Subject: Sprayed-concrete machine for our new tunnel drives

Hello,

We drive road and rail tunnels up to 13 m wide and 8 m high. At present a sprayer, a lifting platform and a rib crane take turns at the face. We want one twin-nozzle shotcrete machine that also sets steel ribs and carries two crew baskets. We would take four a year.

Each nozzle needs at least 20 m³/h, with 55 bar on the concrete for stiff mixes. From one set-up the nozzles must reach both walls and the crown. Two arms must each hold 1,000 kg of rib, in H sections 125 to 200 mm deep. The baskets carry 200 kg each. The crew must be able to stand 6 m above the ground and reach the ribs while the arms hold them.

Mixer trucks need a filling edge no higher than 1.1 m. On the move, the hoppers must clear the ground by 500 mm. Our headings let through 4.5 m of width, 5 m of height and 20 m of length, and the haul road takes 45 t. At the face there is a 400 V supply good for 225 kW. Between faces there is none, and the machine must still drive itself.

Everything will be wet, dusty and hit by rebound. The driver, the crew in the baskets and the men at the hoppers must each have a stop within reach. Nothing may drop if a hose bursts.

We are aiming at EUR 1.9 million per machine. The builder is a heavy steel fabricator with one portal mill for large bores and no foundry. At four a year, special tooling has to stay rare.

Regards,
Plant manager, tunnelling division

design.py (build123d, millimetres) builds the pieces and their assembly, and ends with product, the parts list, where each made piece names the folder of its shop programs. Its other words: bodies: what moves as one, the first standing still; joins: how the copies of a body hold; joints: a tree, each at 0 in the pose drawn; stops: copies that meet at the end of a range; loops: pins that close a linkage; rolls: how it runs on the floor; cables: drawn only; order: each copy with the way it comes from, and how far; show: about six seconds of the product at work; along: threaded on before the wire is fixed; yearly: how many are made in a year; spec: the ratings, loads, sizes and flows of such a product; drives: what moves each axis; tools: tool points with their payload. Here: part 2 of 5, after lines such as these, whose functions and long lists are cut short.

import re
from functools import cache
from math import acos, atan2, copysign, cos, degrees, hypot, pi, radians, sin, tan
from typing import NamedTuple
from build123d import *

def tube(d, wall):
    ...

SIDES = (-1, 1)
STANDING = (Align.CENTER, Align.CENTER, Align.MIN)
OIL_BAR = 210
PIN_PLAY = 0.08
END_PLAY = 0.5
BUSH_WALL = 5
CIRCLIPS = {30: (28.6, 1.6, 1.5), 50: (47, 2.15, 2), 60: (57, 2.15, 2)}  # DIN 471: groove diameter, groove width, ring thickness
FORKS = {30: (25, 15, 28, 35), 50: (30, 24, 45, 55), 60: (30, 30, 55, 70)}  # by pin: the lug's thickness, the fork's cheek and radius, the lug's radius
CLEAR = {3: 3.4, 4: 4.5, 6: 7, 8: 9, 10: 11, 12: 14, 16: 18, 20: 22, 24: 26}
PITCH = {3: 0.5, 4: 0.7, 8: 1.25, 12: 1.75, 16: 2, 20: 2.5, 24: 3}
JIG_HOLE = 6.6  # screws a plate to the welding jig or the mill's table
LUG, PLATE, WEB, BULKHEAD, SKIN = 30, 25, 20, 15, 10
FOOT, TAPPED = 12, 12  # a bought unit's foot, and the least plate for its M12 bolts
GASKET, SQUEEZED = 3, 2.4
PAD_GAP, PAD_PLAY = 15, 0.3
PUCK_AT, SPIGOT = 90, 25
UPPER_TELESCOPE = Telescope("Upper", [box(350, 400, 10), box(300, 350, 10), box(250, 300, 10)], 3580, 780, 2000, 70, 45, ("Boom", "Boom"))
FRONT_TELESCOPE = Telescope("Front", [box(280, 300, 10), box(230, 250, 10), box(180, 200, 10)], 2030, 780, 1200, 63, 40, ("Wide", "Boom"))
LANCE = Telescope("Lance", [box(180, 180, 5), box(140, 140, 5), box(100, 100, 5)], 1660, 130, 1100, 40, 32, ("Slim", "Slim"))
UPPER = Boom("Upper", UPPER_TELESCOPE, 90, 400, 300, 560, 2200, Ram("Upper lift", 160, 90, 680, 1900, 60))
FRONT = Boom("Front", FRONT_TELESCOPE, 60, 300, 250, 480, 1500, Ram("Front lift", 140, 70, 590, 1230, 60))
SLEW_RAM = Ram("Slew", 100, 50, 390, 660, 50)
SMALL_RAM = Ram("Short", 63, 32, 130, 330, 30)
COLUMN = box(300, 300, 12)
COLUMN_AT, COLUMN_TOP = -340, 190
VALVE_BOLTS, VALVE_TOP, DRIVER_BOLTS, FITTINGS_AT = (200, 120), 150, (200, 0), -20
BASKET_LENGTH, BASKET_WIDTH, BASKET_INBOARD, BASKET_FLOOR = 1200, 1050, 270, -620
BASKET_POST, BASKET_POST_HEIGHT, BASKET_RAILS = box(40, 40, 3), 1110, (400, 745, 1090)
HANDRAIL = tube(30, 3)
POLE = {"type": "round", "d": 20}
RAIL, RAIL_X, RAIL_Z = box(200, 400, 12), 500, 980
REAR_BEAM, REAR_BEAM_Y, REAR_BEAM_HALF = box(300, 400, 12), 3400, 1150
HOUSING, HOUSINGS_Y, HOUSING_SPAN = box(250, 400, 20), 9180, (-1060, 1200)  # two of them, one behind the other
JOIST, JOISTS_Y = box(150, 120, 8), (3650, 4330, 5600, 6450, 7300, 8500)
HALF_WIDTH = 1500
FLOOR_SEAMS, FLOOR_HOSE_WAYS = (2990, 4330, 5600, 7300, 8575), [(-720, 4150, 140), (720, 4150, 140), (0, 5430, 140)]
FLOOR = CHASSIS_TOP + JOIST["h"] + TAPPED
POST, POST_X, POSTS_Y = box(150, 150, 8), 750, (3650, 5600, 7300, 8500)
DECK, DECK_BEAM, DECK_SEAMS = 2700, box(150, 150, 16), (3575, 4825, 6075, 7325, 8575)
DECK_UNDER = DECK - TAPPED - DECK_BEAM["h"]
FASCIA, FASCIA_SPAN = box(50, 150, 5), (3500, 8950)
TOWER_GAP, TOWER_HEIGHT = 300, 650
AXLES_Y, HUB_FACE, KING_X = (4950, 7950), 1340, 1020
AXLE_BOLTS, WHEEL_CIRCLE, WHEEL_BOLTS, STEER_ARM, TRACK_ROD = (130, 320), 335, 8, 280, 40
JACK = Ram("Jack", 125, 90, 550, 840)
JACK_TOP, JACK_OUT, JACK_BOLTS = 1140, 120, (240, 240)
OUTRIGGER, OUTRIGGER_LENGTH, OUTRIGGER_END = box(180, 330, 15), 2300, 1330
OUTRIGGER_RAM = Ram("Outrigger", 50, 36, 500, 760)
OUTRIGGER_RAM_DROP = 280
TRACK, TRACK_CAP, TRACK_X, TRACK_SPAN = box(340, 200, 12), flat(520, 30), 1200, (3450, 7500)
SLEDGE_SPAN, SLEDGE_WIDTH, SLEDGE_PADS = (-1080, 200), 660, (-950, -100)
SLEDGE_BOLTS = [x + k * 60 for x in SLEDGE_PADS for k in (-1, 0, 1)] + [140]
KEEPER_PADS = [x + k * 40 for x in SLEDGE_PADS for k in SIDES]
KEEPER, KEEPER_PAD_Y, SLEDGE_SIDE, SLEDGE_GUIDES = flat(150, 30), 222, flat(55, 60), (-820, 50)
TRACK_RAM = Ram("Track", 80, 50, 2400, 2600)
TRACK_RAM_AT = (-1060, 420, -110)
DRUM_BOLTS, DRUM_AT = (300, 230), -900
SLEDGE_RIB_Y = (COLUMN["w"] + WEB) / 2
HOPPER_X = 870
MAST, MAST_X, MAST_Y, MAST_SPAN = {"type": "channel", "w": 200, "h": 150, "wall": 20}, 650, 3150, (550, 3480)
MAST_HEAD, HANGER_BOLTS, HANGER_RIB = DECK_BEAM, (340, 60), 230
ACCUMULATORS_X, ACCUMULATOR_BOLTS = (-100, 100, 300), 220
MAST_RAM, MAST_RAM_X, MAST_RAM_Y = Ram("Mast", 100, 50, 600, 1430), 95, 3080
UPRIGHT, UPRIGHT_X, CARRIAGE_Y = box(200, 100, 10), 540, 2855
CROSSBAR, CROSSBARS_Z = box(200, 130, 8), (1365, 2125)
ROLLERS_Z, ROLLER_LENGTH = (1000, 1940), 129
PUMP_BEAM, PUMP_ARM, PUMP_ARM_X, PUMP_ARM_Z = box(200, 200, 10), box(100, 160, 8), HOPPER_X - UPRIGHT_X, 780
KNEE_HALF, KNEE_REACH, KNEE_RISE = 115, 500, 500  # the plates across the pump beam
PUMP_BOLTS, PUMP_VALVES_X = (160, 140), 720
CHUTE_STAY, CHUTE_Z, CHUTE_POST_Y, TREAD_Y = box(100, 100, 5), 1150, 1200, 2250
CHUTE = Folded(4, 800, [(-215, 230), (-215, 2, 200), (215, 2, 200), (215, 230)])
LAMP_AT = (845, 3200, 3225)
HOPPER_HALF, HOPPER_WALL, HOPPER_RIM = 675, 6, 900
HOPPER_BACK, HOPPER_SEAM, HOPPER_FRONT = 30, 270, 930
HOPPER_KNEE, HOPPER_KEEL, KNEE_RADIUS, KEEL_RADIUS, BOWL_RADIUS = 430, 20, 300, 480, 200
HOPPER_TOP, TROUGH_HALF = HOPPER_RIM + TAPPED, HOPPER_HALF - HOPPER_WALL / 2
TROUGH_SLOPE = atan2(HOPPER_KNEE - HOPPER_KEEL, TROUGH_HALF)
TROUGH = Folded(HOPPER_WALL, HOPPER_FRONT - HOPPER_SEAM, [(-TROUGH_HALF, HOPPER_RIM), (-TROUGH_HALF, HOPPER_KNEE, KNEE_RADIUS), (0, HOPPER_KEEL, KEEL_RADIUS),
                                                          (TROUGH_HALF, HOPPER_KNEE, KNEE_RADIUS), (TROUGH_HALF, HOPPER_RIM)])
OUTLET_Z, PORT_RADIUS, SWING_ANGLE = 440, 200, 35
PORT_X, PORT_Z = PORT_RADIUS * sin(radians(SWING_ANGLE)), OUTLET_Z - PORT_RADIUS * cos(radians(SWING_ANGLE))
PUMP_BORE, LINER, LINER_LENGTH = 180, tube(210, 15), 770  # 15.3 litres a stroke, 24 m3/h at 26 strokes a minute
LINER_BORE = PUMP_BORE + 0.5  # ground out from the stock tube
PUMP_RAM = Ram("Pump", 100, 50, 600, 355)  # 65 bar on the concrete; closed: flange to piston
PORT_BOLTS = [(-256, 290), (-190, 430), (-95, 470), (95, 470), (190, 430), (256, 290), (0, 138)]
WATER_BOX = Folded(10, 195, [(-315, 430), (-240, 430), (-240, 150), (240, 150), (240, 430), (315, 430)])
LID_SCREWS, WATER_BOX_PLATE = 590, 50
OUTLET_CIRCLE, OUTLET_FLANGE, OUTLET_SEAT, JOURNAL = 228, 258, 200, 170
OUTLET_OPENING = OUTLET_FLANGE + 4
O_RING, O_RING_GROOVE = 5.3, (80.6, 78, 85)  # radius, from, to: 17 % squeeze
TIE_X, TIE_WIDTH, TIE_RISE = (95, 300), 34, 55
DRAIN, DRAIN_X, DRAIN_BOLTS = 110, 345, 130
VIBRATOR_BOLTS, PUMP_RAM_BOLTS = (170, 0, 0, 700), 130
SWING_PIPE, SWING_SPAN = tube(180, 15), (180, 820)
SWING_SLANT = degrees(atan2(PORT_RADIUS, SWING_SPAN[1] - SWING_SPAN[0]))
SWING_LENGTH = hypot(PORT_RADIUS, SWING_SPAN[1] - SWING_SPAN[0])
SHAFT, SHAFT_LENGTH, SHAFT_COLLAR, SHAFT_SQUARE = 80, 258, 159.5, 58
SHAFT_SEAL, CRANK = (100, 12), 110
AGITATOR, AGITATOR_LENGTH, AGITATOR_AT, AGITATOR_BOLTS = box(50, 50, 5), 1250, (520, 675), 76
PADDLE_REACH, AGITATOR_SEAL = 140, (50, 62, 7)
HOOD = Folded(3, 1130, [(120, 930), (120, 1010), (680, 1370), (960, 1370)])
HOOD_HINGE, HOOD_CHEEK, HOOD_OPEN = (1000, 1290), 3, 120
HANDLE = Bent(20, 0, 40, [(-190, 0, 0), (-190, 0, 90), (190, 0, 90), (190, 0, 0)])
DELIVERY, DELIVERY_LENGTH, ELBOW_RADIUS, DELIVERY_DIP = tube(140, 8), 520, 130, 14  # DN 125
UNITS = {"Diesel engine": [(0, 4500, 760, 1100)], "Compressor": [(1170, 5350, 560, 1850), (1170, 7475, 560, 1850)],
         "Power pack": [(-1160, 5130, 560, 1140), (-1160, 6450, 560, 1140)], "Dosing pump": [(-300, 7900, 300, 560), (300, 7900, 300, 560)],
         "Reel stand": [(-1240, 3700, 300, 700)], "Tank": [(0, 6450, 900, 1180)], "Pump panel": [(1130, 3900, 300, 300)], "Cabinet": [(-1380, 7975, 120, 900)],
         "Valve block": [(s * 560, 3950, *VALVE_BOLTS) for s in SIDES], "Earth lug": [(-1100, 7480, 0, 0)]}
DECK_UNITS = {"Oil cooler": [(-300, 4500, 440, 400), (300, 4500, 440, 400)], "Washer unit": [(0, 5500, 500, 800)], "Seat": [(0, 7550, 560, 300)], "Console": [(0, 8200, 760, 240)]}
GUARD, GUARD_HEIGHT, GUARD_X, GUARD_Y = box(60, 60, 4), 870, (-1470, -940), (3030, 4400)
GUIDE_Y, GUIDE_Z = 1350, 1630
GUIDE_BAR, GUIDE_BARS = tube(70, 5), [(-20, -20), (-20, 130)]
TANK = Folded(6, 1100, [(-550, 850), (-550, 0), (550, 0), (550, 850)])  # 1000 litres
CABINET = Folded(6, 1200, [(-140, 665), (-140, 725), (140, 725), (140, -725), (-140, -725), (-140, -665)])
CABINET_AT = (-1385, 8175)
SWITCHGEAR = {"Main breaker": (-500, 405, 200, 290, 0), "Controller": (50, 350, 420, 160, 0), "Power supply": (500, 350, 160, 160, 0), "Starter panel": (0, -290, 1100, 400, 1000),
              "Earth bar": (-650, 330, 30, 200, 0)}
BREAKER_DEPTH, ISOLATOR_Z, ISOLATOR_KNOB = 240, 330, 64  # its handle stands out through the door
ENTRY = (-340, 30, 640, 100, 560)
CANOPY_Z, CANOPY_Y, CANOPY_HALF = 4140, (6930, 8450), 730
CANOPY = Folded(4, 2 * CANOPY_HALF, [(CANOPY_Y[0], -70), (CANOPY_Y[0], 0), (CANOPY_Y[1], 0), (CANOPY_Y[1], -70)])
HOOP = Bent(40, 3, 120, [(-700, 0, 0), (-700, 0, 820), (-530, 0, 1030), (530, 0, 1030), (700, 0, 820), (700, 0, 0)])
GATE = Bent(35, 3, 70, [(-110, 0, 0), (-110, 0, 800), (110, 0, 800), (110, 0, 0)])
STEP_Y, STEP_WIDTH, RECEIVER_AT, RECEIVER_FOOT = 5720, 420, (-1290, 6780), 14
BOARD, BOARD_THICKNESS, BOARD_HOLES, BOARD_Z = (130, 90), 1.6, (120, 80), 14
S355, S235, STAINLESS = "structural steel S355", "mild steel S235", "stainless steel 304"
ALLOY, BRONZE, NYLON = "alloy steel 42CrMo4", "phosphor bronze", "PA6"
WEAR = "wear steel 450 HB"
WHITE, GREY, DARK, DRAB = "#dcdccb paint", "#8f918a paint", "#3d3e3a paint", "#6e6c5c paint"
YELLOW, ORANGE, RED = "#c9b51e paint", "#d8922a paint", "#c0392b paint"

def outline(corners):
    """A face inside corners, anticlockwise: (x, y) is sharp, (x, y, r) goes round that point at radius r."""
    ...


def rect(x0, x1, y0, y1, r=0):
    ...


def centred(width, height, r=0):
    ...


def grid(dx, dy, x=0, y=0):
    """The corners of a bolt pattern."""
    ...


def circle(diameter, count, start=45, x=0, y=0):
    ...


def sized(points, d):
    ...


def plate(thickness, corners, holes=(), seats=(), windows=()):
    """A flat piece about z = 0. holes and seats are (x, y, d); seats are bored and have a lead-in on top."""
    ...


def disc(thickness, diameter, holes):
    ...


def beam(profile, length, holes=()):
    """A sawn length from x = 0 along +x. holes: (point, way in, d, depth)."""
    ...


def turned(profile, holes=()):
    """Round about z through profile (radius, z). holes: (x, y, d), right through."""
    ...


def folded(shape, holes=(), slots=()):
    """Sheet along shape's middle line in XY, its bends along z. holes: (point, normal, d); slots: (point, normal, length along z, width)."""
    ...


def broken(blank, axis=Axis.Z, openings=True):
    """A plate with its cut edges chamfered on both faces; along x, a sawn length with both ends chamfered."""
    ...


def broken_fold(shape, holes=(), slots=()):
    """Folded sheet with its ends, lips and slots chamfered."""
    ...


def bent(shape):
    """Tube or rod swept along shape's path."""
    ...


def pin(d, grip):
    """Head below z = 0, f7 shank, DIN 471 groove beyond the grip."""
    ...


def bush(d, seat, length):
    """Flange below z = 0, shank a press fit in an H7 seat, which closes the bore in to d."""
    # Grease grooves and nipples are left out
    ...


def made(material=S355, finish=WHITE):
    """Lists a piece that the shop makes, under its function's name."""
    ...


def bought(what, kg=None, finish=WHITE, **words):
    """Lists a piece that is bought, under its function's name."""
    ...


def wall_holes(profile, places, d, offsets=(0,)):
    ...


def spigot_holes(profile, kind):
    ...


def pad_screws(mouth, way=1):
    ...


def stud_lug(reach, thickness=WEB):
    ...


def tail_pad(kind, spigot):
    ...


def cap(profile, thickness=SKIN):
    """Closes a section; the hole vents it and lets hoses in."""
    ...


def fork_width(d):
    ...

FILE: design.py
@made(S235)
def make_basket_post():
    return broken(beam(BASKET_POST, BASKET_POST_HEIGHT), Axis.X)


@made(S235)
def make_basket_side_rail():
    return beam(HANDRAIL, BASKET_LENGTH - 100)


@made(S235)
def make_basket_side_board():
    return broken(plate(3, rect(0, BASKET_LENGTH - 100, 0, 130)))


@made(S235)
def make_basket_end_rail():
    return beam(HANDRAIL, BASKET_WIDTH - 100)


@made(S235)
def make_basket_end_board():
    return broken(plate(3, rect(0, BASKET_WIDTH - 100, 0, 130)))


@made(S235, RED)
def make_warning_pole():
    return broken(beam(POLE, 500), Axis.X)


@made(S235)
def make_button_plate():
    return plate(SKIN, centred(150, 100, 15), sized(grid(100, 0), 8))


# ---------------------------------------------------------------- chassis, floor and deck

RAIL_SPAN = (REAR_BEAM_Y + REAR_BEAM["w"] / 2, HOUSINGS_Y - HOUSING["w"])


@made(finish=DARK)
def make_chassis_rail():
    return broken(beam(RAIL, RAIL_SPAN[1] - RAIL_SPAN[0], [((300, 0, -RAIL["h"] / 2), (0, 0, 1), 14, RAIL["wall"])]), Axis.X)


@made(finish=DARK)
def make_rear_beam():
    return broken(beam(REAR_BEAM, 2 * REAR_BEAM_HALF), Axis.X)


@made(WEAR)
def make_outrigger_housing():
    length = HOUSING_SPAN[1] - HOUSING_SPAN[0]
    return broken(beam(HOUSING, length, wall_holes(HOUSING, pad_screws(length), CLEAR[8])), Axis.X)


@made()
def make_housing_cap():
    return broken(cap(HOUSING))


@made(WEAR, DARK)
def make_outrigger_beam():
    return beam(OUTRIGGER, OUTRIGGER_LENGTH, spigot_holes(OUTRIGGER, "Boom"))


@made(WEAR)
def make_outrigger_plate():
    corners = [(-160, -190), (0, -OUTRIGGER_RAM_DROP, 45), (160, -190), (145, 175, 15), (-145, 175, 15)]
    return broken(plate(PLATE, corners, [*sized(grid(*JACK_BOLTS), 24), (0, -OUTRIGGER_RAM_DROP, CLEAR[24])]))


@made(WEAR)
def make_outrigger_lug():
    return stud_lug(OUTRIGGER_RAM_DROP - HOUSING["h"] / 2)


@made()
def make_jack_plate():
    return broken(plate(PLATE, centred(340, REAR_BEAM["h"], 15), [*sized(grid(*JACK_BOLTS), 24), (0, -170, 25)]))


@made(finish=DARK)
def make_axle_pad():
    return broken(plate(LUG, centred(RAIL["w"], 420, 15), sized(grid(*AXLE_BOLTS), 24)))


@made(finish=DARK)
def make_track_rod():
    return broken(plate(TRACK_ROD, [(-KING_X, 0, 45), (KING_X, 0, 45)], seats=sized(grid(2 * KING_X, 0), 30)), openings=False)


@made(ALLOY, "steel")
def make_steering_pin():
    return pin(30, LUG + TRACK_ROD + END_PLAY)


@made(finish=DRAB)
def make_floor_joist():
    return broken(beam(JOIST, 2 * HALF_WIDTH), Axis.X)


def unit_holes(units, y0, y1):
    return [(x, y, 12) for places in units.values() for cx, cy, dx, dy in places for x, y in grid(dx, dy, cx, cy) if y0 < y < y1]


def floor_holes(y0, y1):
    return unit_holes({**UNITS, "Air receiver": [(*RECEIVER_AT, 340, 340)]}, y0, y1) + [way for way in FLOOR_HOSE_WAYS if y0 < way[1] < y1]


def floor_plate(k):
    y0, y1 = FLOOR_SEAMS[k:k + 2]
    return broken(plate(TAPPED, rect(-HALF_WIDTH, HALF_WIDTH, y0, y1), floor_holes(y0, y1)))


def deck_plate(k):
    y0, y1 = DECK_SEAMS[k:k + 2]
    return broken(plate(TAPPED, rect(-HALF_WIDTH, HALF_WIDTH, y0, y1), unit_holes(DECK_UNITS, y0, y1) + sized(grid(1100, 0, 0, y0 + 400), 200) * (k == 1)))


@made(S235, DRAB)
def make_reel_floor():
    y0, y1 = FLOOR_SEAMS[:2]
    corners = [(-HALF_WIDTH, y0), (-830, y0), (-830, DECK_SEAMS[0]), (HALF_WIDTH, DECK_SEAMS[0]), (HALF_WIDTH, y1), (-HALF_WIDTH, y1)]
    return broken(plate(TAPPED, corners, floor_holes(y0, y1)))


@made(S235, DRAB)
def make_engine_floor():
    return floor_plate(1)


@made(S235, DRAB)
def make_tank_floor():
    return floor_plate(2)


@made(S235, DRAB)
def make_front_floor():
    return floor_plate(3)


@made(S235, DRAB)
def make_rear_deck():
    return deck_plate(0)


@made(S235, DRAB)
def make_second_deck():
    return deck_plate(1)


@made(S235, DRAB)
def make_third_deck():
    return deck_plate(2)


@made(S235, DRAB)
def make_front_deck():
    return deck_plate(3)


@made()
def make_deck_post():
    return broken(beam(POST, DECK_UNDER - FLOOR, [((60, POST["w"] / 2, 0), (0, -1, 0), 9, POST["wall"])]), Axis.X)


@made(finish=DRAB)
def make_deck_beam():
    return broken(beam(DECK_BEAM, 2 * HALF_WIDTH), Axis.X)


@made()
def make_deck_gusset():
    return broken(plate(WEB, [(0, 0), (0, -420), (20, -420), (90, -140), (200, -20), (200, 0)]))


@made()
def make_fascia():
    return broken(beam(FASCIA, FASCIA_SPAN[1] - FASCIA_SPAN[0]), Axis.X)


@made()
def make_tower_wall():
    """Two of these carry a spray boom's pedestal out over the outrigger."""
    return broken(plate(PLATE, [(-480, 0), (-200, 0), (230, TOWER_HEIGHT - 160), (230, TOWER_HEIGHT), (-230, TOWER_HEIGHT), (-480, 200)]))


@made()
def make_tower_web():
    return broken(plate(WEB, rect(-TOWER_GAP / 2, TOWER_GAP / 2, 0, TOWER_HEIGHT)))


# ---------------------------------------------------------------- tracks and sledges of the upper booms

@made()
def make_track_beam():
    return broken(beam(TRACK, TRACK_SPAN[1] - TRACK_SPAN[0]), Axis.X)


@made()
def make_track_cap():
    return broken(beam(TRACK_CAP, TRACK_SPAN[1] - TRACK_SPAN[0]), Axis.X)


@made()
def make_track_end():
    return broken(plate(SKIN, centred(SLEDGE_WIDTH + 30, 170, 10)))


SLEDGE_BOLT_Y = (SLEDGE_WIDTH - SLEDGE_SIDE["w"]) / 2
KEEPER_Y = (SLEDGE_WIDTH - KEEPER["w"]) / 2
SLEDGE_LENGTH = SLEDGE_SPAN[1] - SLEDGE_SPAN[0]


@made(WEAR)
def make_sledge():
    holes = [(x, s * SLEDGE_BOLT_Y, CLEAR[24]) for x in SLEDGE_BOLTS for s in SIDES] + [(x, s * SLEDGE_RIB_Y, SPIGOT) for x in SLEDGE_PADS for s in SIDES]
    return broken(plate(LUG, rect(*SLEDGE_SPAN, -SLEDGE_WIDTH / 2, SLEDGE_WIDTH / 2), holes + sized(grid(*DRUM_BOLTS, DRUM_AT), 12)))


@made(WEAR)
def make_sledge_rib():
    start, end = SLEDGE_SPAN[0] + 35, COLUMN_AT + COLUMN["h"] / 2
    return broken(plate(WEB, [(start, 0), (end + 150, 0), (end + 150, 15), (end, 80), (end, 200), (end - COLUMN["h"], 200), (start, 60)]))


@made()
def make_sledge_side():
    holes = [((x - SLEDGE_SPAN[0], 0, SLEDGE_SIDE["h"] / 2), (0, 0, -1), CLEAR[24], SLEDGE_SIDE["h"]) for x in SLEDGE_BOLTS]
    holes += [((x - SLEDGE_SPAN[0], SLEDGE_SIDE["w"] / 2, 0), (0, -1, 0), SPIGOT, SLEDGE_SIDE["w"]) for x in SLEDGE_GUIDES]
    return broken(beam(SLEDGE_SIDE, SLEDGE_LENGTH, holes), Axis.X)


@made()
def make_sledge_keeper():
    holes = [(x, SLEDGE_BOLT_Y - KEEPER_Y, 24) for x in SLEDGE_BOLTS] + [(x, KEEPER_PAD_Y - KEEPER_Y, SPIGOT) for x in KEEPER_PADS]
    return broken(beam(KEEPER, SLEDGE_LENGTH, [((x - SLEDGE_SPAN[0], y, KEEPER["h"] / 2), (0, 0, -1), d, KEEPER["h"]) for x, y, d in holes]), Axis.X)


@made(NYLON, "black plastic")
def make_side_tail_pad():
    return tail_pad("Side", 12)


def stud_slot(x, y):
    """Corners round a slot that opens toward +x, in which a cylinder's stud is laid."""
    half = CLEAR[24] / 2
    return [(x + 35, y - 50), (x + 35, y - half), (x - half, y - half), (x - half, y + half), (x + 35, y + half), (x + 35, y + 50)]


@made(WEAR)
def make_sledge_lug():
    _, y, z = TRACK_RAM_AT
    return plate(PLATE, [(SLEDGE_WIDTH / 2, -LUG), (y - 50, z - 50), *stud_slot(y, z), (y + 35, 0), (SLEDGE_WIDTH / 2 + 60, 70), (230, 70), (195, 0), (SLEDGE_WIDTH / 2, 0)])


SLEDGE_TOP = DECK + TRACK["h"] + TRACK_CAP["h"] + PAD_GAP - PAD_PLAY + LUG


@made()
def make_track_lug():
    height = SLEDGE_TOP + TRACK_RAM_AT[2] - DECK
    return plate(PLATE, [(-140, 0), (60, 0), *stud_slot(0, height), (-60, height + 50)])


@made(WEAR)
def make_track_gusset():
    """Braces a lug of the track cylinder, clear of its barrel."""
    height = SLEDGE_TOP + TRACK_RAM_AT[2] - DECK - TRACK_RAM.radius() - 5
    return plate(PLATE, [(0, 0), (130, 0), (130, 15), (30, height), (0, height)])


# ---------------------------------------------------------------- mast and pump carriage

@made()
def make_mast_channel():
    return broken(beam(MAST, MAST_SPAN[1] - MAST_SPAN[0]), Axis.X)


@made()
def make_mast_head():
    return broken(beam(MAST_HEAD, 2 * MAST_X, [((MAST_X + x, y, MAST_HEAD["h"] / 2), (0, 0, -1), 16, MAST_HEAD["wall"]) for x, y in grid(*HANGER_BOLTS)]), Axis.X)


@made()
def make_mast_stay():
    return broken(beam(CHUTE_STAY, DECK_SEAMS[0] - MAST_Y - MAST["w"] / 2), Axis.X)


MAST_HEAD_Y = MAST_Y + MAST["w"] / 2 + MAST_HEAD["w"] / 2


@made()
def make_mast_hanger():
    holes = sized(grid(*HANGER_BOLTS, 0, MAST_HEAD_Y - MAST_RAM_Y), CLEAR[16]) + sized(grid(2 * MAST_RAM_X, 0), CLEAR[24])
    return broken(plate(PLATE, rect(-210, 210, -70, MAST_HEAD_Y - MAST_RAM_Y + 60, 15), holes))


@made()
def make_hanger_rib():
    return broken(plate(WEB, [(-60, 0), (280, 0), (190, HANGER_RIB), (70, HANGER_RIB)], [(120, 100, 90)]))


@made()
def make_carriage_upright():
    return broken(beam(UPRIGHT, CROSSBARS_Z[1] - CROSSBAR["h"] / 2 - PUMP_ARM_Z - PUMP_BEAM["h"] / 2), Axis.X)


@made()
def make_top_crossbar():
    return broken(beam(CROSSBAR, 2 * UPRIGHT_X + 180), Axis.X)


@made()
def make_lower_crossbar():
    return broken(beam(CROSSBAR, 2 * UPRIGHT_X - UPRIGHT["h"]), Axis.X)


@made()
def make_lift_shelf():
    holes = sized(grid(2 * MAST_RAM_X, 0), CLEAR[24]) + [(x + dx, CARRIAGE_Y - MAST_RAM_Y + dy, 12) for x in ACCUMULATORS_X for dx, dy in grid(0, ACCUMULATOR_BOLTS)]
    return broken(plate(WEB, rect(-440, 440, CARRIAGE_Y - MAST_RAM_Y - 135, 70, 10), holes))


@made()
def make_shelf_rib():
    """Runs from beside a lift rod's nut to the underside of the crossbar."""
    face, under, tip = CROSSBAR["w"] / 2, -CROSSBAR["h"], MAST_RAM_Y - CARRIAGE_Y + 55
    return broken(plate(WEB, [(tip, 0), (face, 0), (face, under), (20 - face, under), (20 - face, under - 20), (face, under - 50), (tip, -40)]))


@made(WEAR)
def make_roller_lug():
    return broken(plate(LUG, [(CARRIAGE_Y - MAST_Y - 70, -90), (0, 0, 70), (CARRIAGE_Y - MAST_Y - 70, 90)], sized(grid(0, 90, -120), JIG_HOLE), [(0, 0, 50)]), openings=False)


@made(ALLOY, "steel")
def make_roller_pin():
    return pin(50, ROLLER_LENGTH + LUG)


KNEE_X, PUMP_BEAM_HALF = (HOPPER_X + s * PUMP_ARM_X + PUMP_ARM["w"] / 2 for s in SIDES)
PUMP_ARM_SPAN = (HOPPER_FRONT + BULKHEAD + PLATE + WEB, CARRIAGE_Y - PUMP_BEAM["w"] / 2)


@made(finish=DRAB)
def make_pump_beam():
    return broken(beam(PUMP_BEAM, 2 * KNEE_X), Axis.X)


@made(finish=DRAB)
def make_pump_beam_wing():
    return broken(beam(PUMP_BEAM, PUMP_BEAM_HALF - KNEE_X - PLATE), Axis.X)


def arm_plate(top):
    """Closes the pump beam, and runs back along the side of an arm."""
    return plate(PLATE, [(-KNEE_REACH, 50), (-KNEE_REACH, -50), (-KNEE_HALF, -KNEE_HALF), (KNEE_HALF, -KNEE_HALF), (KNEE_HALF, KNEE_HALF), *top])


@made(finish=DRAB)
def make_pump_beam_end():
    return broken(arm_plate([(-KNEE_HALF, KNEE_HALF)]))


@made(finish=DRAB)
def make_carriage_knee():
    """Takes the hopper's moment from the beam and the inner arm into the upright."""
    return broken(arm_plate([(50, KNEE_RISE), (-50, KNEE_RISE), (-KNEE_HALF - 5, 260), (-200, 140), (-300, 80)]))


@made(finish=DRAB)
def make_pump_arm():
    return broken(beam(PUMP_ARM, PUMP_ARM_SPAN[1] - PUMP_ARM_SPAN[0]), Axis.X)


@made(finish=DRAB)
def make_pump_arm_flange():
    return plate(WEB, centred(210, 200, 15), [*sized(grid(*PUMP_BOLTS), CLEAR[20]), (0, 0, 30)])


@made(finish=DRAB)
def make_pump_arm_pad():
    return plate(PLATE, centred(220, 210, 15), sized(grid(*PUMP_BOLTS), 20))


@made(S235, DRAB)
def make_pump_tread():
    return broken(plate(TAPPED, centred(2 * PUMP_ARM_X + 60, 600, 10), sized(grid(*VALVE_BOLTS, PUMP_VALVES_X - HOPPER_X), 12)))


@made(finish=DRAB)
def make_chute_tie():
    return broken(beam(CHUTE_STAY, 2 * (HOPPER_X - PUMP_ARM_X) - PUMP_ARM["w"]), Axis.X)


@made(finish=DRAB)
def make_chute_post():
    return beam(CHUTE_STAY, CHUTE_Z - PUMP_ARM_Z - 1.5 * CHUTE_STAY["h"])


@made(finish=DRAB)
def make_chute_arm():
    return broken(beam(CHUTE_STAY, 1250), Axis.X)


@made(S235, GREY)
def make_chute():
    return broken_fold(CHUTE)


@made(S235)
def make_lamp_bracket():
    return plate(8, rect(MAST_X - LAMP_AT[0], 80, -45, 45), sized(grid(100, 0), 8))


# ---------------------------------------------------------------- hopper

def hopper_section(grow, top=HOPPER_RIM):
    """The trough's outline, grow outside its inner skin."""
    slope, half = TROUGH_SLOPE, HOPPER_WALL / 2
    knee_x, knee_z = TROUGH_HALF - half - KNEE_RADIUS, HOPPER_KNEE + (KNEE_RADIUS + half) * tan(pi / 4 - slope / 2)
    side, keel_z = TROUGH_HALF - half + grow, HOPPER_KEEL + (KEEL_RADIUS + half) / cos(slope)
    return [(-side, top), (-knee_x, knee_z, KNEE_RADIUS + grow), (0, keel_z, KEEL_RADIUS + grow), (knee_x, knee_z, KNEE_RADIUS + grow), (side, top)]


def bowl(grow, top=HOPPER_RIM, skirt=0):
    """The hopper's rounded back as a solid, from the seam at z = 0."""
    rim = outline(hopper_section(grow, top))
    with BuildPart() as part:
        with BuildSketch(Plane.XY.offset(-skirt)):
            add(rim)
        extrude(amount=HOPPER_SEAM - HOPPER_BACK - HOPPER_WALL + grow + skirt)
        fillet([e for e in part.faces().sort_by(Axis.Z)[-1].edges() if e.center().Y < top - 1], BOWL_RADIUS - HOPPER_WALL + grow)
    return part.part


@made(finish=DRAB)
def make_hopper_back():
    outside, inside = bowl(HOPPER_WALL), bowl(0, HOPPER_RIM + 10, 10)
    with BuildPart() as part:
        add(outside)
        add(inside, mode=Mode.SUBTRACT)
        with Locations((0, OUTLET_Z)):
            Hole(OUTLET_OPENING / 2)
    return part.part


DRAIN_Z = HOPPER_KEEL + DRAIN_X * tan(TROUGH_SLOPE)


@made(finish=DRAB)
def make_hopper_trough():
    along = (HOPPER_SEAM + HOPPER_FRONT) / 2 - AGITATOR_AT[0]
    return folded(TROUGH, [((s * TROUGH_HALF, AGITATOR_AT[1], along), (1, 0, 0), AGITATOR_SEAL[1]) for s in SIDES] + [((DRAIN_X, DRAIN_Z, 0), (sin(TROUGH_SLOPE), -cos(TROUGH_SLOPE), 0), DRAIN)])


@made(finish=DRAB)
def make_drain_pad():
    return plate(BULKHEAD, centred(170, 170, 20), [(0, 0, DRAIN), *sized(grid(DRAIN_BOLTS, DRAIN_BOLTS), 12)])


@made("rubber NBR", "black rubber")
def make_drain_gasket():
    return plate(GASKET, centred(170, 170, 20), [(0, 0, DRAIN), *sized(grid(DRAIN_BOLTS, DRAIN_BOLTS), CLEAR[12])])


@made(finish=DRAB)
def make_drain_cover():
    """Comes off to wash the hopper out."""
    return plate(SKIN, centred(170, 170, 20), sized(grid(DRAIN_BOLTS, DRAIN_BOLTS), CLEAR[12]))


OUTLET_BOLTS = circle(OUTLET_CIRCLE, 4)
PORTS = [(s * PORT_X, PORT_Z) for s in SIDES]
PORT_OUTLINE = [(-PORT_X, PORT_Z, 130), (0, OUTLET_Z - PORT_RADIUS, 128), (PORT_X, PORT_Z, 130), (256, 290, 30), (190, 430, 40), (60, 470, 50), (-60, 470, 50), (-190, 430, 40), (-256, 290, 30)]


@made(finish=DRAB)
def make_hopper_bulkhead():
    holes = sized(PORTS, LINER["d"] + 1) + sized(PORT_BOLTS, CLEAR[16]) + [(0, OUTLET_Z, SHAFT_SEAL[0])]
    return broken(plate(BULKHEAD, hopper_section(20, HOPPER_TOP), holes), openings=False)


GRATE_BOLTS = grid(1310, 500, 0, 560)


@made()
def make_hopper_rim():
    out, lip = HOPPER_HALF + 30, HOPPER_HALF - 40
    corners = [(-out, HOPPER_FRONT), (200 - out, 200, 200), (out - 200, 200, 200), (out, HOPPER_FRONT), (lip, HOPPER_FRONT), (lip, 200), (lip - 125, 75), (125 - lip, 75), (-lip, 200), (-lip, HOPPER_FRONT)]
    return broken(plate(TAPPED, corners, sized(GRATE_BOLTS, 12)))


@made(finish=GREY)
def make_grate():
    slots = [rect(x - 16.5, x + 16.5, y, y + 330, 16) for x in range(-550, 551, 55) for y in (150, 510) if y < 500 or abs(x) > 100]
    corners = [(-690, 920), (-690, 200), (-540, 60), (540, 60), (690, 200), (690, 920)]
    return broken(plate(TAPPED, corners, sized(GRATE_BOLTS, CLEAR[12]) + sized(grid(*VIBRATOR_BOLTS), 12), windows=slots), openings=False)


@made()
def make_splash_wall():
    return broken(plate(HOPPER_WALL, rect(-HOOD.length / 2 + 1, HOOD.length / 2 - 1, HOPPER_TOP, 1330)))


@made()
def make_hood_lug():
    """Its nose stops the open hood past centre."""
    (y, z), root = HOOD_HINGE, HOPPER_FRONT + HOPPER_WALL
    stop = z + (Vector(HOOD.path[-1]) + Vector(-y, HOOD.thickness / 2 - z)).rotate(Axis.Z, -HOOD_OPEN).Y
    return plate(BULKHEAD, [(root, z - 130), (y + 110, stop - 35), (y + 110, stop), (y + 50, stop), (y, z, 35), (root, z + 35)], [(y, z, 30.3)])


@made(S235)
def make_hood():
    return broken_fold(HOOD, slots=[((300, 1126, 0), (-360, 560, 0), 400, 50)])


@made(S235)
def make_hood_cheek():
    foot = HOPPER_TOP + TAPPED
    return broken(plate(HOOD_CHEEK, [(112, foot), (820, foot), (820, foot + 70), (890, foot + 70), (890, foot), (920, foot), (920, 1150), (*HOOD_HINGE, 45), (965, 1378), (678, 1378), (112, 1014)], [(*HOOD_HINGE, 30.3)]), openings=False)


@made(ALLOY, "steel")
def make_hood_pin():
    return pin(30, HOOD_CHEEK + BULKHEAD + 1)


@made(S235)
def make_hopper_handle():
    return bent(HANDLE)


@made(S235, YELLOW)
def make_warning_plate():
    return broken(plate(2, centred(410, 285, 10)))


@made(WEAR, DRAB)
def make_outlet_boss():
    return disc(PLATE, OUTLET_OPENING + 16, [(0, 0, OUTLET_SEAT + 1), *sized(OUTLET_BOLTS, 16)])


@made(finish=DRAB)
def make_outlet_tie():
    """Four of them carry the concrete's thrust from the outlet to the bulkhead."""
    near, far, back = *TIE_X, HOPPER_BACK + HOPPER_WALL + PLATE
    return plate(BULKHEAD, [(near, back), (near + TIE_WIDTH, back), (far + TIE_WIDTH, HOPPER_FRONT), (far, HOPPER_FRONT)])


@made(finish=DRAB)
def make_agitator_pad():
    return plate(BULKHEAD, centred(150, 150, 15), [(0, 0, AGITATOR_SEAL[1]), *sized(grid(AGITATOR_BOLTS, AGITATOR_BOLTS), 12)])


# ---------------------------------------------------------------- concrete pump

@made(BRONZE, "bronze")
def make_outlet_bearing():
    seat, bore, mouth = OUTLET_SEAT / 2 - 0.2, JOURNAL / 2, DELIVERY["d"] / 2 - DELIVERY["wall"]
    profile = [(mouth, -WEB), (OUTLET_FLANGE / 2, -WEB), (OUTLET_FLANGE / 2, 0), (seat, 0), (seat, 97), (seat - 2, 99), (bore + 2, 99), (bore, 94), (bore, 43), (75, 43), (mouth, 0)]
    return turned(profile, sized(OUTLET_BOLTS, CLEAR[16]))


@made(finish="steel")
def make_swing_journal():
    r, (floor, near, far) = JOURNAL / 2 - 0.1, O_RING_GROOVE
    return turned([(75, 0), (98, 0), (98, 40), (r, 40), (r, near), (floor, near), (floor, far), (r, far), (r, 98), (r - 2, 100), (75, 100)])


@made(finish="steel")
def make_swing_pipe():
    stock = Pos(-100, 0, 0) * beam(SWING_PIPE, SWING_LENGTH + 200)
    normal = Vector(1, 0, 0).rotate(Axis.Z, -SWING_SLANT)
    with BuildPart() as part:
        add(stock)
        split(bisect_by=Plane((0, 0, 0), z_dir=normal), keep=Keep.TOP)
        split(bisect_by=Plane((SWING_LENGTH, 0, 0), z_dir=normal), keep=Keep.BOTTOM)
    return part.part


SQUARE_HOLE = centred(SHAFT_SQUARE + 0.2, SHAFT_SQUARE + 0.2, 1)


@made(WEAR, "steel")
def make_swing_arm():
    return plate(PLATE, [(0, -PORT_RADIUS, 118), (0, 0, 62)], [(0, -PORT_RADIUS, 156)], windows=[SQUARE_HOLE])


@made(finish="steel")
def make_swing_neck():
    return beam(LINER, 31.5)


@made("rubber NBR", "black rubber")
def make_thrust_ring():
    """Presses the cutting ring on the wear plate."""
    return disc(10, LINER["d"], [(0, 0, PUMP_BORE + 2)])


@made(WEAR, "steel")
def make_cutting_ring():
    seat = LINER["d"] / 2 + 0.25
    return turned([(PUMP_BORE / 2, 0), (114, 0), (117, 3), (117, 40), (seat + 1, 40), (seat, 39), (seat, 20), (PUMP_BORE / 2, 20)])


@made(WEAR, "steel")
def make_wear_plate():
    return plate(PLATE, PORT_OUTLINE, sized(PORTS, PUMP_BORE) + sized(PORT_BOLTS, 16) + [(0, OUTLET_Z, SHAFT + 1)])


@made("rubber NBR", "black rubber")
def make_liner_seal():
    return disc(GASKET, LINER["d"] + 0.5, [(0, 0, PUMP_BORE + 8)])


@made(BRONZE, "bronze")
def make_swing_bush():
    return bush(SHAFT, SHAFT + 2 * BUSH_WALL, LUG - 1)


def shaft_blank():
    r = (SHAFT - PIN_PLAY) / 2
    top, step = SHAFT_LENGTH, SHAFT_LENGTH - SHAFT_COLLAR
    return turned([(0, 0), (r - 1, 0), (r, 1), (r, PLATE - 1), (48, PLATE - 1), (48, step), (r, step), (r, top - 1), (r - 1, top), (0, top)])


@made(ALLOY, "steel")
def make_swing_shaft():
    """A square at each end, for the crank and the swing arm."""
    blank = shaft_blank()
    with BuildPart() as part:
        add(blank)
        for end in (Plane.XY.offset(SHAFT_LENGTH), Plane.YX):
            with BuildSketch(end):
                Circle(50)
                Rectangle(SHAFT_SQUARE, SHAFT_SQUARE, mode=Mode.SUBTRACT)
            extrude(amount=1 - PLATE, mode=Mode.SUBTRACT)
            with Locations(end):
                Hole(10, 36)
    return part.part


@made(finish="zinc steel")
def make_shaft_cap():
    return disc(WEB, SHAFT + 10, [(0, 0, CLEAR[20])])


@made(WEAR)
def make_swing_crank():
    """Hollow on one side, to clear the cylinder's fork."""
    return plate(PLATE, [(0, 0, 60), (CRANK - 45, -25, 32), (CRANK, 0, FORKS[30][3]), (CRANK - 49, 17)], seats=[(CRANK, 0, 30)], windows=[SQUARE_HOLE])


@made(finish=DRAB)
def make_shift_bracket():
    return plate(WEB, [(-90, 0), (110, 0), (75, 150), (-45, 150)])


@made(finish=DRAB)
def make_shift_gusset():
    return plate(WEB, [(0, 0), (170, 0), (170, 20), (20, 150), (0, 150)])


@made(finish=GREY)
def make_liner_flange():
    return broken(plate(LUG, PORT_OUTLINE, sized(PORTS, LINER["d"] + 0.1) + sized(PORT_BOLTS, CLEAR[16]) + sized(grid(280, 0, 0, 440), JIG_HOLE), [(0, OUTLET_Z, SHAFT + 2 * BUSH_WALL)]), openings=False)


@made(finish=GREY)
def make_concrete_cylinder():
    """The bore is ground and hard-chromed for the piston cup."""
    return beam(tube(LINER["d"], (LINER["d"] - LINER_BORE) / 2), LINER_LENGTH)


WATER_BOX_END = [(-245, 145, 15), (245, 145, 15), (315, 430, 15), (-315, 430, 15)]


@made(finish=GREY)
def make_water_box_back():
    return broken(plate(WATER_BOX_PLATE, WATER_BOX_END, sized(PORTS, PUMP_BORE + 4)))


@made(finish=GREY)
def make_water_box_front():
    return broken(plate(WATER_BOX_PLATE, WATER_BOX_END, sized(PORTS, 70) + [(x, z, 16) for port in PORTS for x, z in grid(PUMP_RAM_BOLTS, PUMP_RAM_BOLTS, *port)]), openings=False)


@made(S235, GREY)
def make_water_box():
    return broken_fold(WATER_BOX, [((x, WATER_BOX.path[0][1], 0), (0, 1, 0), 6) for x, _ in grid(LID_SCREWS, 0)])


@made(S235, GREY)
def make_water_box_lid():
    """Keeps hands from the piston rods; water goes in through the hole."""
    return broken(plate(3, centred(LID_SCREWS + 40, WATER_BOX.length - 12, 10), [*sized(grid(LID_SCREWS, 0), CLEAR[6]), (0, 0, 22)]))


@made(finish="steel")
def make_agitator_shaft():
    return beam(AGITATOR, AGITATOR_LENGTH)


@made(finish="steel")
def make_agitator_paddle():
    root, blade = AGITATOR["w"] / 2, PADDLE_REACH - 50
    return plate(12, [(-35, root), (35, root), (25, blade - 10), (85, blade), (85, PADDLE_REACH), (-85, PADDLE_REACH), (-85, blade), (-25, blade - 10)])


@made(BRONZE, "bronze")
def make_agitator_trunnion():
    r = AGITATOR["w"] / 2 - AGITATOR["wall"] - 0.2
    profile = [(0, -FOOT), (68, -FOOT), (69, 1 - FOOT), (69, 0), (30.8, 0), (30.8, 64.5), (r, 64.5), (r, 108), (r - 2, 110), (0, 110)]
    return turned(profile, sized(grid(AGITATOR_BOLTS, AGITATOR_BOLTS), CLEAR[12]))


@made()
def make_delivery_pipe():
    return broken(beam(DELIVERY, DELIVERY_LENGTH), Axis.X)


# ---------------------------------------------------------------- reel guard, tank, cabinet, canopy and rails

GUARD_WIDTH = GUARD_X[1] - GUARD_X[0] - GUARD["w"]


@made(S235)
def make_guard_post():
    return broken(beam(GUARD, GUARD_HEIGHT), Axis.X)


@made(S235)
def make_guard_rail():
    return broken(beam(GUARD, GUARD_Y[1] - GUARD_Y[0] + GUARD["w"]), Axis.X)


@made(S235)
def make_guard_tie():
    return broken(beam(GUARD, GUARD_WIDTH), Axis.X)


@made(S235)
def make_guide_arm():
    return broken(beam(GUARD, GUARD_Y[0] - GUARD["w"] / 2 - GUIDE_Y), Axis.X)


@made(S235)
def make_guide_cheek():
    return plate(SKIN, rect(-90, 200, -80, 190, 40), sized(GUIDE_BARS, 30))


@made(S235)
def make_guide_bar():
    return beam(GUIDE_BAR, GUARD_WIDTH - 2 * SKIN)


@made(S235)
def make_step_stile():
    return broken(beam(GUARD, 1000), Axis.X)


@made(S235)
def make_step_rung():
    return beam(HANDRAIL, STEP_WIDTH - GUARD["w"])


@made(STAINLESS, "stainless steel")
def make_tank_shell():
    return folded(TANK)


@made(STAINLESS, "stainless steel")
def make_tank_end():
    return broken(plate(TANK.thickness, rect(-560, 560, -20, 850), [(-300, 40, 25), (300, 40, 25)]))


@made(STAINLESS, "stainless steel")
def make_tank_back():
    return broken(plate(TANK.thickness, rect(-560, 560, -20, 850)))


@made(STAINLESS, "stainless steel")
def make_tank_top():
    return broken(plate(4, centred(1120, TANK.length + 20, 5), [(0, 0, 80)]))


@made(STAINLESS, "stainless steel")
def make_tank_neck():
    return disc(SKIN, 160, [(0, 0, 80), *sized(grid(130, 0), 8)])


@made(STAINLESS, "stainless steel")
def make_tank_foot():
    return broken(plate(12, rect(-560, 560, -70, 30), sized(grid(UNITS["Tank"][0][2], 0), CLEAR[12])))


DOOR_SCREWS = [(s * 692, z) for s in SIDES for z in (-500, 0, 500)]


def gear_screws(gear):
    return grid(gear[4], gear[3] + 24)


@made(S235)
def make_cabinet_shell():
    holes = [((140, gear[0] + y, gear[1] + z), (1, 0, 0), 6) for gear in (*SWITCHGEAR.values(), ENTRY) for y, z in gear_screws(gear)]
    return broken_fold(CABINET, holes + [((-140, y, z), (1, 0, 0), 6) for y, z in DOOR_SCREWS], [((140, *ENTRY[:2]), (1, 0, 0), ENTRY[3] - 20, ENTRY[2] - 20)])


@made(S235)
def make_cabinet_base():
    x, y, dx, dy = UNITS["Cabinet"][0]
    return broken(plate(8, rect(-143, 150, -735, 735), sized(grid(dx, dy, x - CABINET_AT[0], y - CABINET_AT[1]), CLEAR[12])))


@made(S235)
def make_cabinet_top():
    return broken(plate(3, rect(-150, 150, -735, 735, 5)))


@made(S235, GREY)
def make_cabinet_door():
    vents = [rect(y - 150, y + 150, z, z + 10, 4) for y in (-350, 350) for z in (*range(-500, -380, 30), *range(400, 520, 30))]
    handle = (-SWITCHGEAR["Main breaker"][0], ISOLATOR_Z, ISOLATOR_KNOB + 2)
    return broken(plate(3, centred(1440, CABINET.length - 10, 10), [*sized(DOOR_SCREWS, CLEAR[6]), handle], windows=vents))


@made(S235)
def make_canopy():
    return broken_fold(CANOPY)


@made(S235)
def make_canopy_post():
    return beam(GUARD, CANOPY_Z - CANOPY.thickness / 2 - DECK)


@made(S235)
def make_deck_hoop():
    return bent(HOOP)


@made(S235)
def make_deck_gate():
    return bent(GATE)


@made(S235)
def make_gate_rung():
    return plate(5, centred(2 * GATE.path[-1][0], 40))


@made("FR4", "green plastic")
def make_valve_driver_board():
    with BuildPart() as part:
        with BuildSketch():
            Rectangle(*BOARD)
            with Locations(*grid(*BOARD_HOLES)):
                Circle(1.6, mode=Mode.SUBTRACT)
        extrude(amount=BOARD_THICKNESS)
    return part.part


# ---------------------------------------------------------------- bought: fasteners; the bolts are grade 10.9 and go in with medium thread lock

def block(x0, x1, y0, y1, z0, z1, r=0):
    """A block between those faces, its upright edges rounded."""
    solid = Solid.make_box(x1 - x0, y1 - y0, z1 - z0, Plane((x0, y0, z0)))
    return solid.fillet(r, solid.edges().filter_by(Axis.Z)) if r else solid


def rod(start, end, d):
    way = Vector(end) - Vector(start)
    return Solid.make_cylinder(d / 2, way.length, Plane(start, z_dir=way))


def drilled(points, d, z0, z1):
    return [rod((x, y, z0), (x, y, z1), d) for x, y in points]


def unit(lumps, hollows=()):
    """The outside of a bought unit."""
    with BuildPart() as part:
        add(list(lumps))
        if hollows:
            add(list(hollows), mode=Mode.SUBTRACT)
    return part.part


def thread(d, start, end, male=False):
    return {"male": male, "d": d, "pitch": PITCH[d], "from": list(start), "to": list(end)}


def tapped(points, d, z0, z1):
    return [thread(d, (x, y, z0), (x, y, z1)) for x, y in points]


def hex_bolt(d, length):
    flats, height = {6: (10, 4), 8: (13, 5.3), 12: (18, 7.5), 16: (24, 10), 20: (30, 12.5), 24: (36, 15)}[d]
    with BuildPart() as part:
        with BuildSketch():
            RegularPolygon(flats / 2, 6, major_radius=False)
        extrude(amount=height)
        with Locations((0, 0, -length)):
            Cylinder(d / 2, length, align=STANDING)
    return part.part

@bought("ISO4017 M6x10")
def make_bolt_m6x10():
    return hex_bolt(6, 10)


@bought("ISO4017 M6x12")
def make_bolt_m6x12():
    return hex_bolt(6, 12)


@bought("ISO4017 M8x16")
def make_bolt_m8x16():
    return hex_bolt(8, 16)


@bought("ISO4017 M8x20")
def make_bolt_m8x20():
    return hex_bolt(8, 20)


@bought("ISO4017 M8x30")
def make_bolt_m8x30():
    return hex_bolt(8, 30)


@bought("ISO4017 M12x20")
def make_bolt_m12x20():
    return hex_bolt(12, 20)


@bought("ISO4017 M12x25")
def make_bolt_m12x25():
    return hex_bolt(12, 25)


@bought("ISO4017 M12x30")
def make_bolt_m12x30():
    return hex_bolt(12, 30)


@bought("ISO4017 M16x30")
def make_bolt_m16x30():
    return hex_bolt(16, 30)


@bought("ISO4017 M16x45")
def make_bolt_m16x45():
    return hex_bolt(16, 45)


@bought("ISO4017 M16x65")
def make_bolt_m16x65():
    return hex_bolt(16, 65)


@bought("ISO4017 M20x40")
def make_bolt_m20x40():
    return hex_bolt(20, 40)


@bought("ISO4017 M20x45")
def make_bolt_m20x45():
    return hex_bolt(20, 45)


@bought("ISO4017 M24x55")
def make_bolt_m24x55():
    return hex_bolt(24, 55)


@bought("ISO4017 M24x120")
def make_bolt_m24x120():
    return hex_bolt(24, 120)


@bought("ISO4762 M3x8")
def make_screw_m3x8():
    return unit([rod((0, 0, -8), (0, 0, 0), 3), rod((0, 0, 0), (0, 0, 3), 5.5)])


@bought("ISO4762 M4x12")
def make_screw_m4x12():
    return unit([rod((0, 0, -12), (0, 0, 0), 4), rod((0, 0, 0), (0, 0, 4), 7)])


@bought("ISO7040 M24")
def make_lock_nut():
    with BuildPart() as part:
        with BuildSketch():
            RegularPolygon(18, 6, major_radius=False)
        extrude(amount=21.5)
        Cylinder(16, 28.7, align=STANDING)
        Hole(12)
    return part.part


def circlip(d):
    groove, _, thickness = CIRCLIPS[d]
    return unit([rod((0, 0, 0), (0, 0, thickness), 1.1 * d + 5)], [rod((0, 0, 0), (0, 0, thickness), groove), block(0, d, -2, 2, 0, thickness)])


@bought("circlip DIN 471 30", finish="blackened steel", material="spring steel", flexible=True)
def make_circlip_30():
    return circlip(30)


@bought("circlip DIN 471 50", finish="blackened steel", material="spring steel", flexible=True)
def make_circlip_50():
    return circlip(50)


@bought("circlip DIN 471 60", finish="blackened steel", material="spring steel", flexible=True)
def make_circlip_60():
    return circlip(60)


@bought("O-ring 160 x 5.3", finish="black rubber", material="rubber NBR")
def make_journal_seal():
    with BuildPart() as part:
        Torus(O_RING_GROOVE[0] + O_RING / 2, O_RING / 2)
    return part.part


def lip_seal(shaft, seat, width):
    bore, rim, wall = shaft / 2, seat / 2, 0.15 * (seat - shaft)
    return turned([(bore, 0), (rim, 0), (rim + 0.7, width), (rim - wall, width), ((rim + bore) / 2, width / 2), (bore + wall, width), (bore - 0.8, width)])


@bought("rotary lip seal 80 x 100 x 12", finish="black rubber", material="rubber NBR")
def make_shaft_seal():
    return lip_seal(SHAFT, *SHAFT_SEAL)


@bought("rotary lip seal 50 x 62 x 7", finish="black rubber", material="rubber NBR")
def make_agitator_seal():
    return lip_seal(*AGITATOR_SEAL)


# ---------------------------------------------------------------- bought: cylinders

PISTON, STUD = 40, 56


def neck(ram):
    """From the pin, or the stud's shoulder, to the barrel."""
    return FORKS[ram.pin][3] + 25 if ram.pin else 0


def ram_end(ram, way):
    """A fork about z, or a stud, at the origin; the cylinder lies along way * x."""
    if not ram.pin:
        return [rod((0, 0, 0), (-way * STUD, 0, 0), 24)], []
    lug, _, r, swing = FORKS[ram.pin]
    half, slot = fork_width(ram.pin) / 2, lug / 2 + END_PLAY
    return ([rod((0, 0, -half), (0, 0, half), 2 * r), block(*sorted((0, way * neck(ram))), -r, r, -half, half)],
            [rod((0, 0, -half), (0, 0, half), ram.pin), block(*sorted((-way * r, way * (swing + 11))), -r, r, -slot, slot)])


def barrel(ram):
    lumps, hollows = ram_end(ram, 1)
    start, end, r = neck(ram), ram.closed - neck(ram) - (10 if ram.pin else 30), ram.radius()
    floor = start + 20 if ram.pin else end - 60 - PISTON - ram.stroke
    lumps.append(rod((start, 0, 0), (end, 0, 0), 2 * r))
    if ram.pin > 30:
        lumps.append(block(start + 30, start + 130, -35, 35, r - 12, r + 35, 5))  # counterbalance valve
    return unit(lumps, [*hollows, rod((floor, 0, 0), (floor + PISTON + ram.stroke, 0, 0), ram.bore), rod((floor, 0, 0), (end, 0, 0), ram.rod + 0.3)])


def piston_rod(ram):
    lumps, hollows = ram_end(ram, -1)
    floor = neck(ram) + 20 - ram.closed if ram.pin else -90 - PISTON - ram.stroke
    return unit([*lumps, rod((floor, 0, 0), (-neck(ram), 0, 0), ram.rod), rod((floor, 0, 0), (floor + PISTON, 0, 0), ram.bore - 0.3)], hollows)


def cylinder_part(ram, moving):
    """Lists one half of a cylinder, with the weight of its steel."""
    what = f"hydraulic cylinder {ram.bore}/{ram.rod} x {ram.stroke}, {ram.closed} closed, {OIL_BAR} bar, with holding valve and position encoder"
    length = ram.closed - 2 * neck(ram) if ram.pin or not moving else ram.stroke + 90
    steel = pi / 4 * (length * (ram.rod ** 2 if moving else 4 * ram.radius() ** 2 - ram.bore ** 2) + PISTON * ram.bore ** 2) + 3 * ram.pin ** 3
    threads = {} if ram.pin else {"threads": [thread(24, (0, 0, 0), (STUD if moving else -STUD, 0, 0), True)]}
    return bought(what, round(7.85e-6 * steel, 1), "chrome" if moving else DARK if "lift" in ram.name else WHITE, **threads)


@cylinder_part(UPPER.ram, False)
def make_upper_lift_barrel():
    return barrel(UPPER.ram)


@cylinder_part(UPPER.ram, True)
def make_upper_lift_ram():
    return piston_rod(UPPER.ram)


@cylinder_part(FRONT.ram, False)
def make_front_lift_barrel():
    return barrel(FRONT.ram)


@cylinder_part(FRONT.ram, True)
def make_front_lift_ram():
    return piston_rod(FRONT.ram)


@cylinder_part(SLEW_RAM, False)
def make_slew_barrel():
    return barrel(SLEW_RAM)


@cylinder_part(SLEW_RAM, True)
def make_slew_ram():
    return piston_rod(SLEW_RAM)


@cylinder_part(SMALL_RAM, False)
def make_short_barrel():
    return barrel(SMALL_RAM)


@cylinder_part(SMALL_RAM, True)
def make_short_ram():
    return piston_rod(SMALL_RAM)


@cylinder_part(TRACK_RAM, False)
def make_track_barrel():
    return barrel(TRACK_RAM)


@cylinder_part(TRACK_RAM, True)
def make_track_ram():
    return piston_rod(TRACK_RAM)


@cylinder_part(MAST_RAM, False)
def make_mast_barrel():
    return barrel(MAST_RAM)


@cylinder_part(MAST_RAM, True)
def make_mast_ram():
    return piston_rod(MAST_RAM)


@cylinder_part(OUTRIGGER_RAM, False)
def make_outrigger_barrel():
    return barrel(OUTRIGGER_RAM)


@cylinder_part(OUTRIGGER_RAM, True)
def make_outrigger_ram():
    return piston_rod(OUTRIGGER_RAM)


@cylinder_part(UPPER_TELESCOPE.outside_ram(), False)
def make_upper_first_stage_barrel():
    return barrel(UPPER_TELESCOPE.outside_ram())


@cylinder_part(UPPER_TELESCOPE.outside_ram(), True)
def make_upper_first_stage_ram():
    return piston_rod(UPPER_TELESCOPE.outside_ram())


@cylinder_part(UPPER_TELESCOPE.inside_ram(), False)
def make_upper_second_stage_barrel():
    return barrel(UPPER_TELESCOPE.inside_ram())


@cylinder_part(UPPER_TELESCOPE.inside_ram(), True)
def make_upper_second_stage_ram():
    return piston_rod(UPPER_TELESCOPE.inside_ram())


@cylinder_part(FRONT_TELESCOPE.outside_ram(), False)
def make_front_first_stage_barrel():
    return barrel(FRONT_TELESCOPE.outside_ram())


@cylinder_part(FRONT_TELESCOPE.outside_ram(), True)
def make_front_first_stage_ram():
    return piston_rod(FRONT_TELESCOPE.outside_ram())


@cylinder_part(FRONT_TELESCOPE.inside_ram(), False)
def make_front_second_stage_barrel():
    return barrel(FRONT_TELESCOPE.inside_ram())


@cylinder_part(FRONT_TELESCOPE.inside_ram(), True)
def make_front_second_stage_ram():
    return piston_rod(FRONT_TELESCOPE.inside_ram())


@cylinder_part(LANCE.outside_ram(), False)
def make_lance_first_stage_barrel():
    return barrel(LANCE.outside_ram())


@cylinder_part(LANCE.outside_ram(), True)
def make_lance_first_stage_ram():
    return piston_rod(LANCE.outside_ram())


@cylinder_part(LANCE.inside_ram(), False)
def make_lance_second_stage_barrel():
    return barrel(LANCE.inside_ram())


@cylinder_part(LANCE.inside_ram(), True)
def make_lance_second_stage_ram():
    return piston_rod(LANCE.inside_ram())


JACK_NAME = f"outrigger jack, hydraulic cylinder 125/90 x {JACK.stroke}, {OIL_BAR} bar, with foot, holding valve, pressure sensor and position encoder"
PUMP_RAM_NAME = f"pump drive, hydraulic cylinder 100/50 x 600, {OIL_BAR} bar, with two M18 proximity switches"


@bought(JACK_NAME, 93)
def make_jack_barrel():
    """The top is at the origin, the flange lies toward -x."""
    middle = RAIL_Z - JACK_TOP
    lumps = [rod((0, 0, 0), (0, 0, 70 - JACK.closed), 170), block(-JACK_OUT, LUG - JACK_OUT, -155, 155, middle - 155, middle + 155), block(-JACK_OUT, -50, -60, 60, middle - 155, middle + 155)]
    hollows = [rod((0, 0, -30), (0, 0, -30 - PISTON - JACK.stroke), JACK.bore), rod((0, 0, -30), (0, 0, -JACK.closed), JACK.rod + 0.3)]
    return unit(lumps, hollows + [rod((-JACK_OUT, y, z), (LUG - JACK_OUT, y, z), CLEAR[24]) for y, z in grid(*JACK_BOLTS, 0, middle)])


@bought(JACK_NAME, 65, GREY)
def make_jack_foot():
    top = JACK.closed - 30
    return turned([(0, 0), (190, 0), (190, 20), (JACK.rod / 2, 60), (JACK.rod / 2, top - PISTON), (JACK.bore / 2 - 0.15, top - PISTON), (JACK.bore / 2 - 0.15, top), (0, top)])


@bought(PUMP_RAM_NAME, 25, GREY)
def make_pump_barrel():
    lumps = [block(-85, 85, -85, 85, 0, 16, 15), rod((0, 0, 0), (0, 0, 70 + PISTON + PUMP_RAM.stroke), 2 * PUMP_RAM.radius()), *(rod((0, 0, z), (0, 95, z), 18) for z in (80, 660))]
    hollows = [rod((0, 0, 50), (0, 0, 50 + PISTON + PUMP_RAM.stroke), PUMP_RAM.bore), rod((0, 0, 0), (0, 0, 50), PUMP_RAM.rod + 0.3)]
    return unit(lumps, hollows + drilled(grid(PUMP_RAM_BOLTS, PUMP_RAM_BOLTS), CLEAR[16], 0, 16))
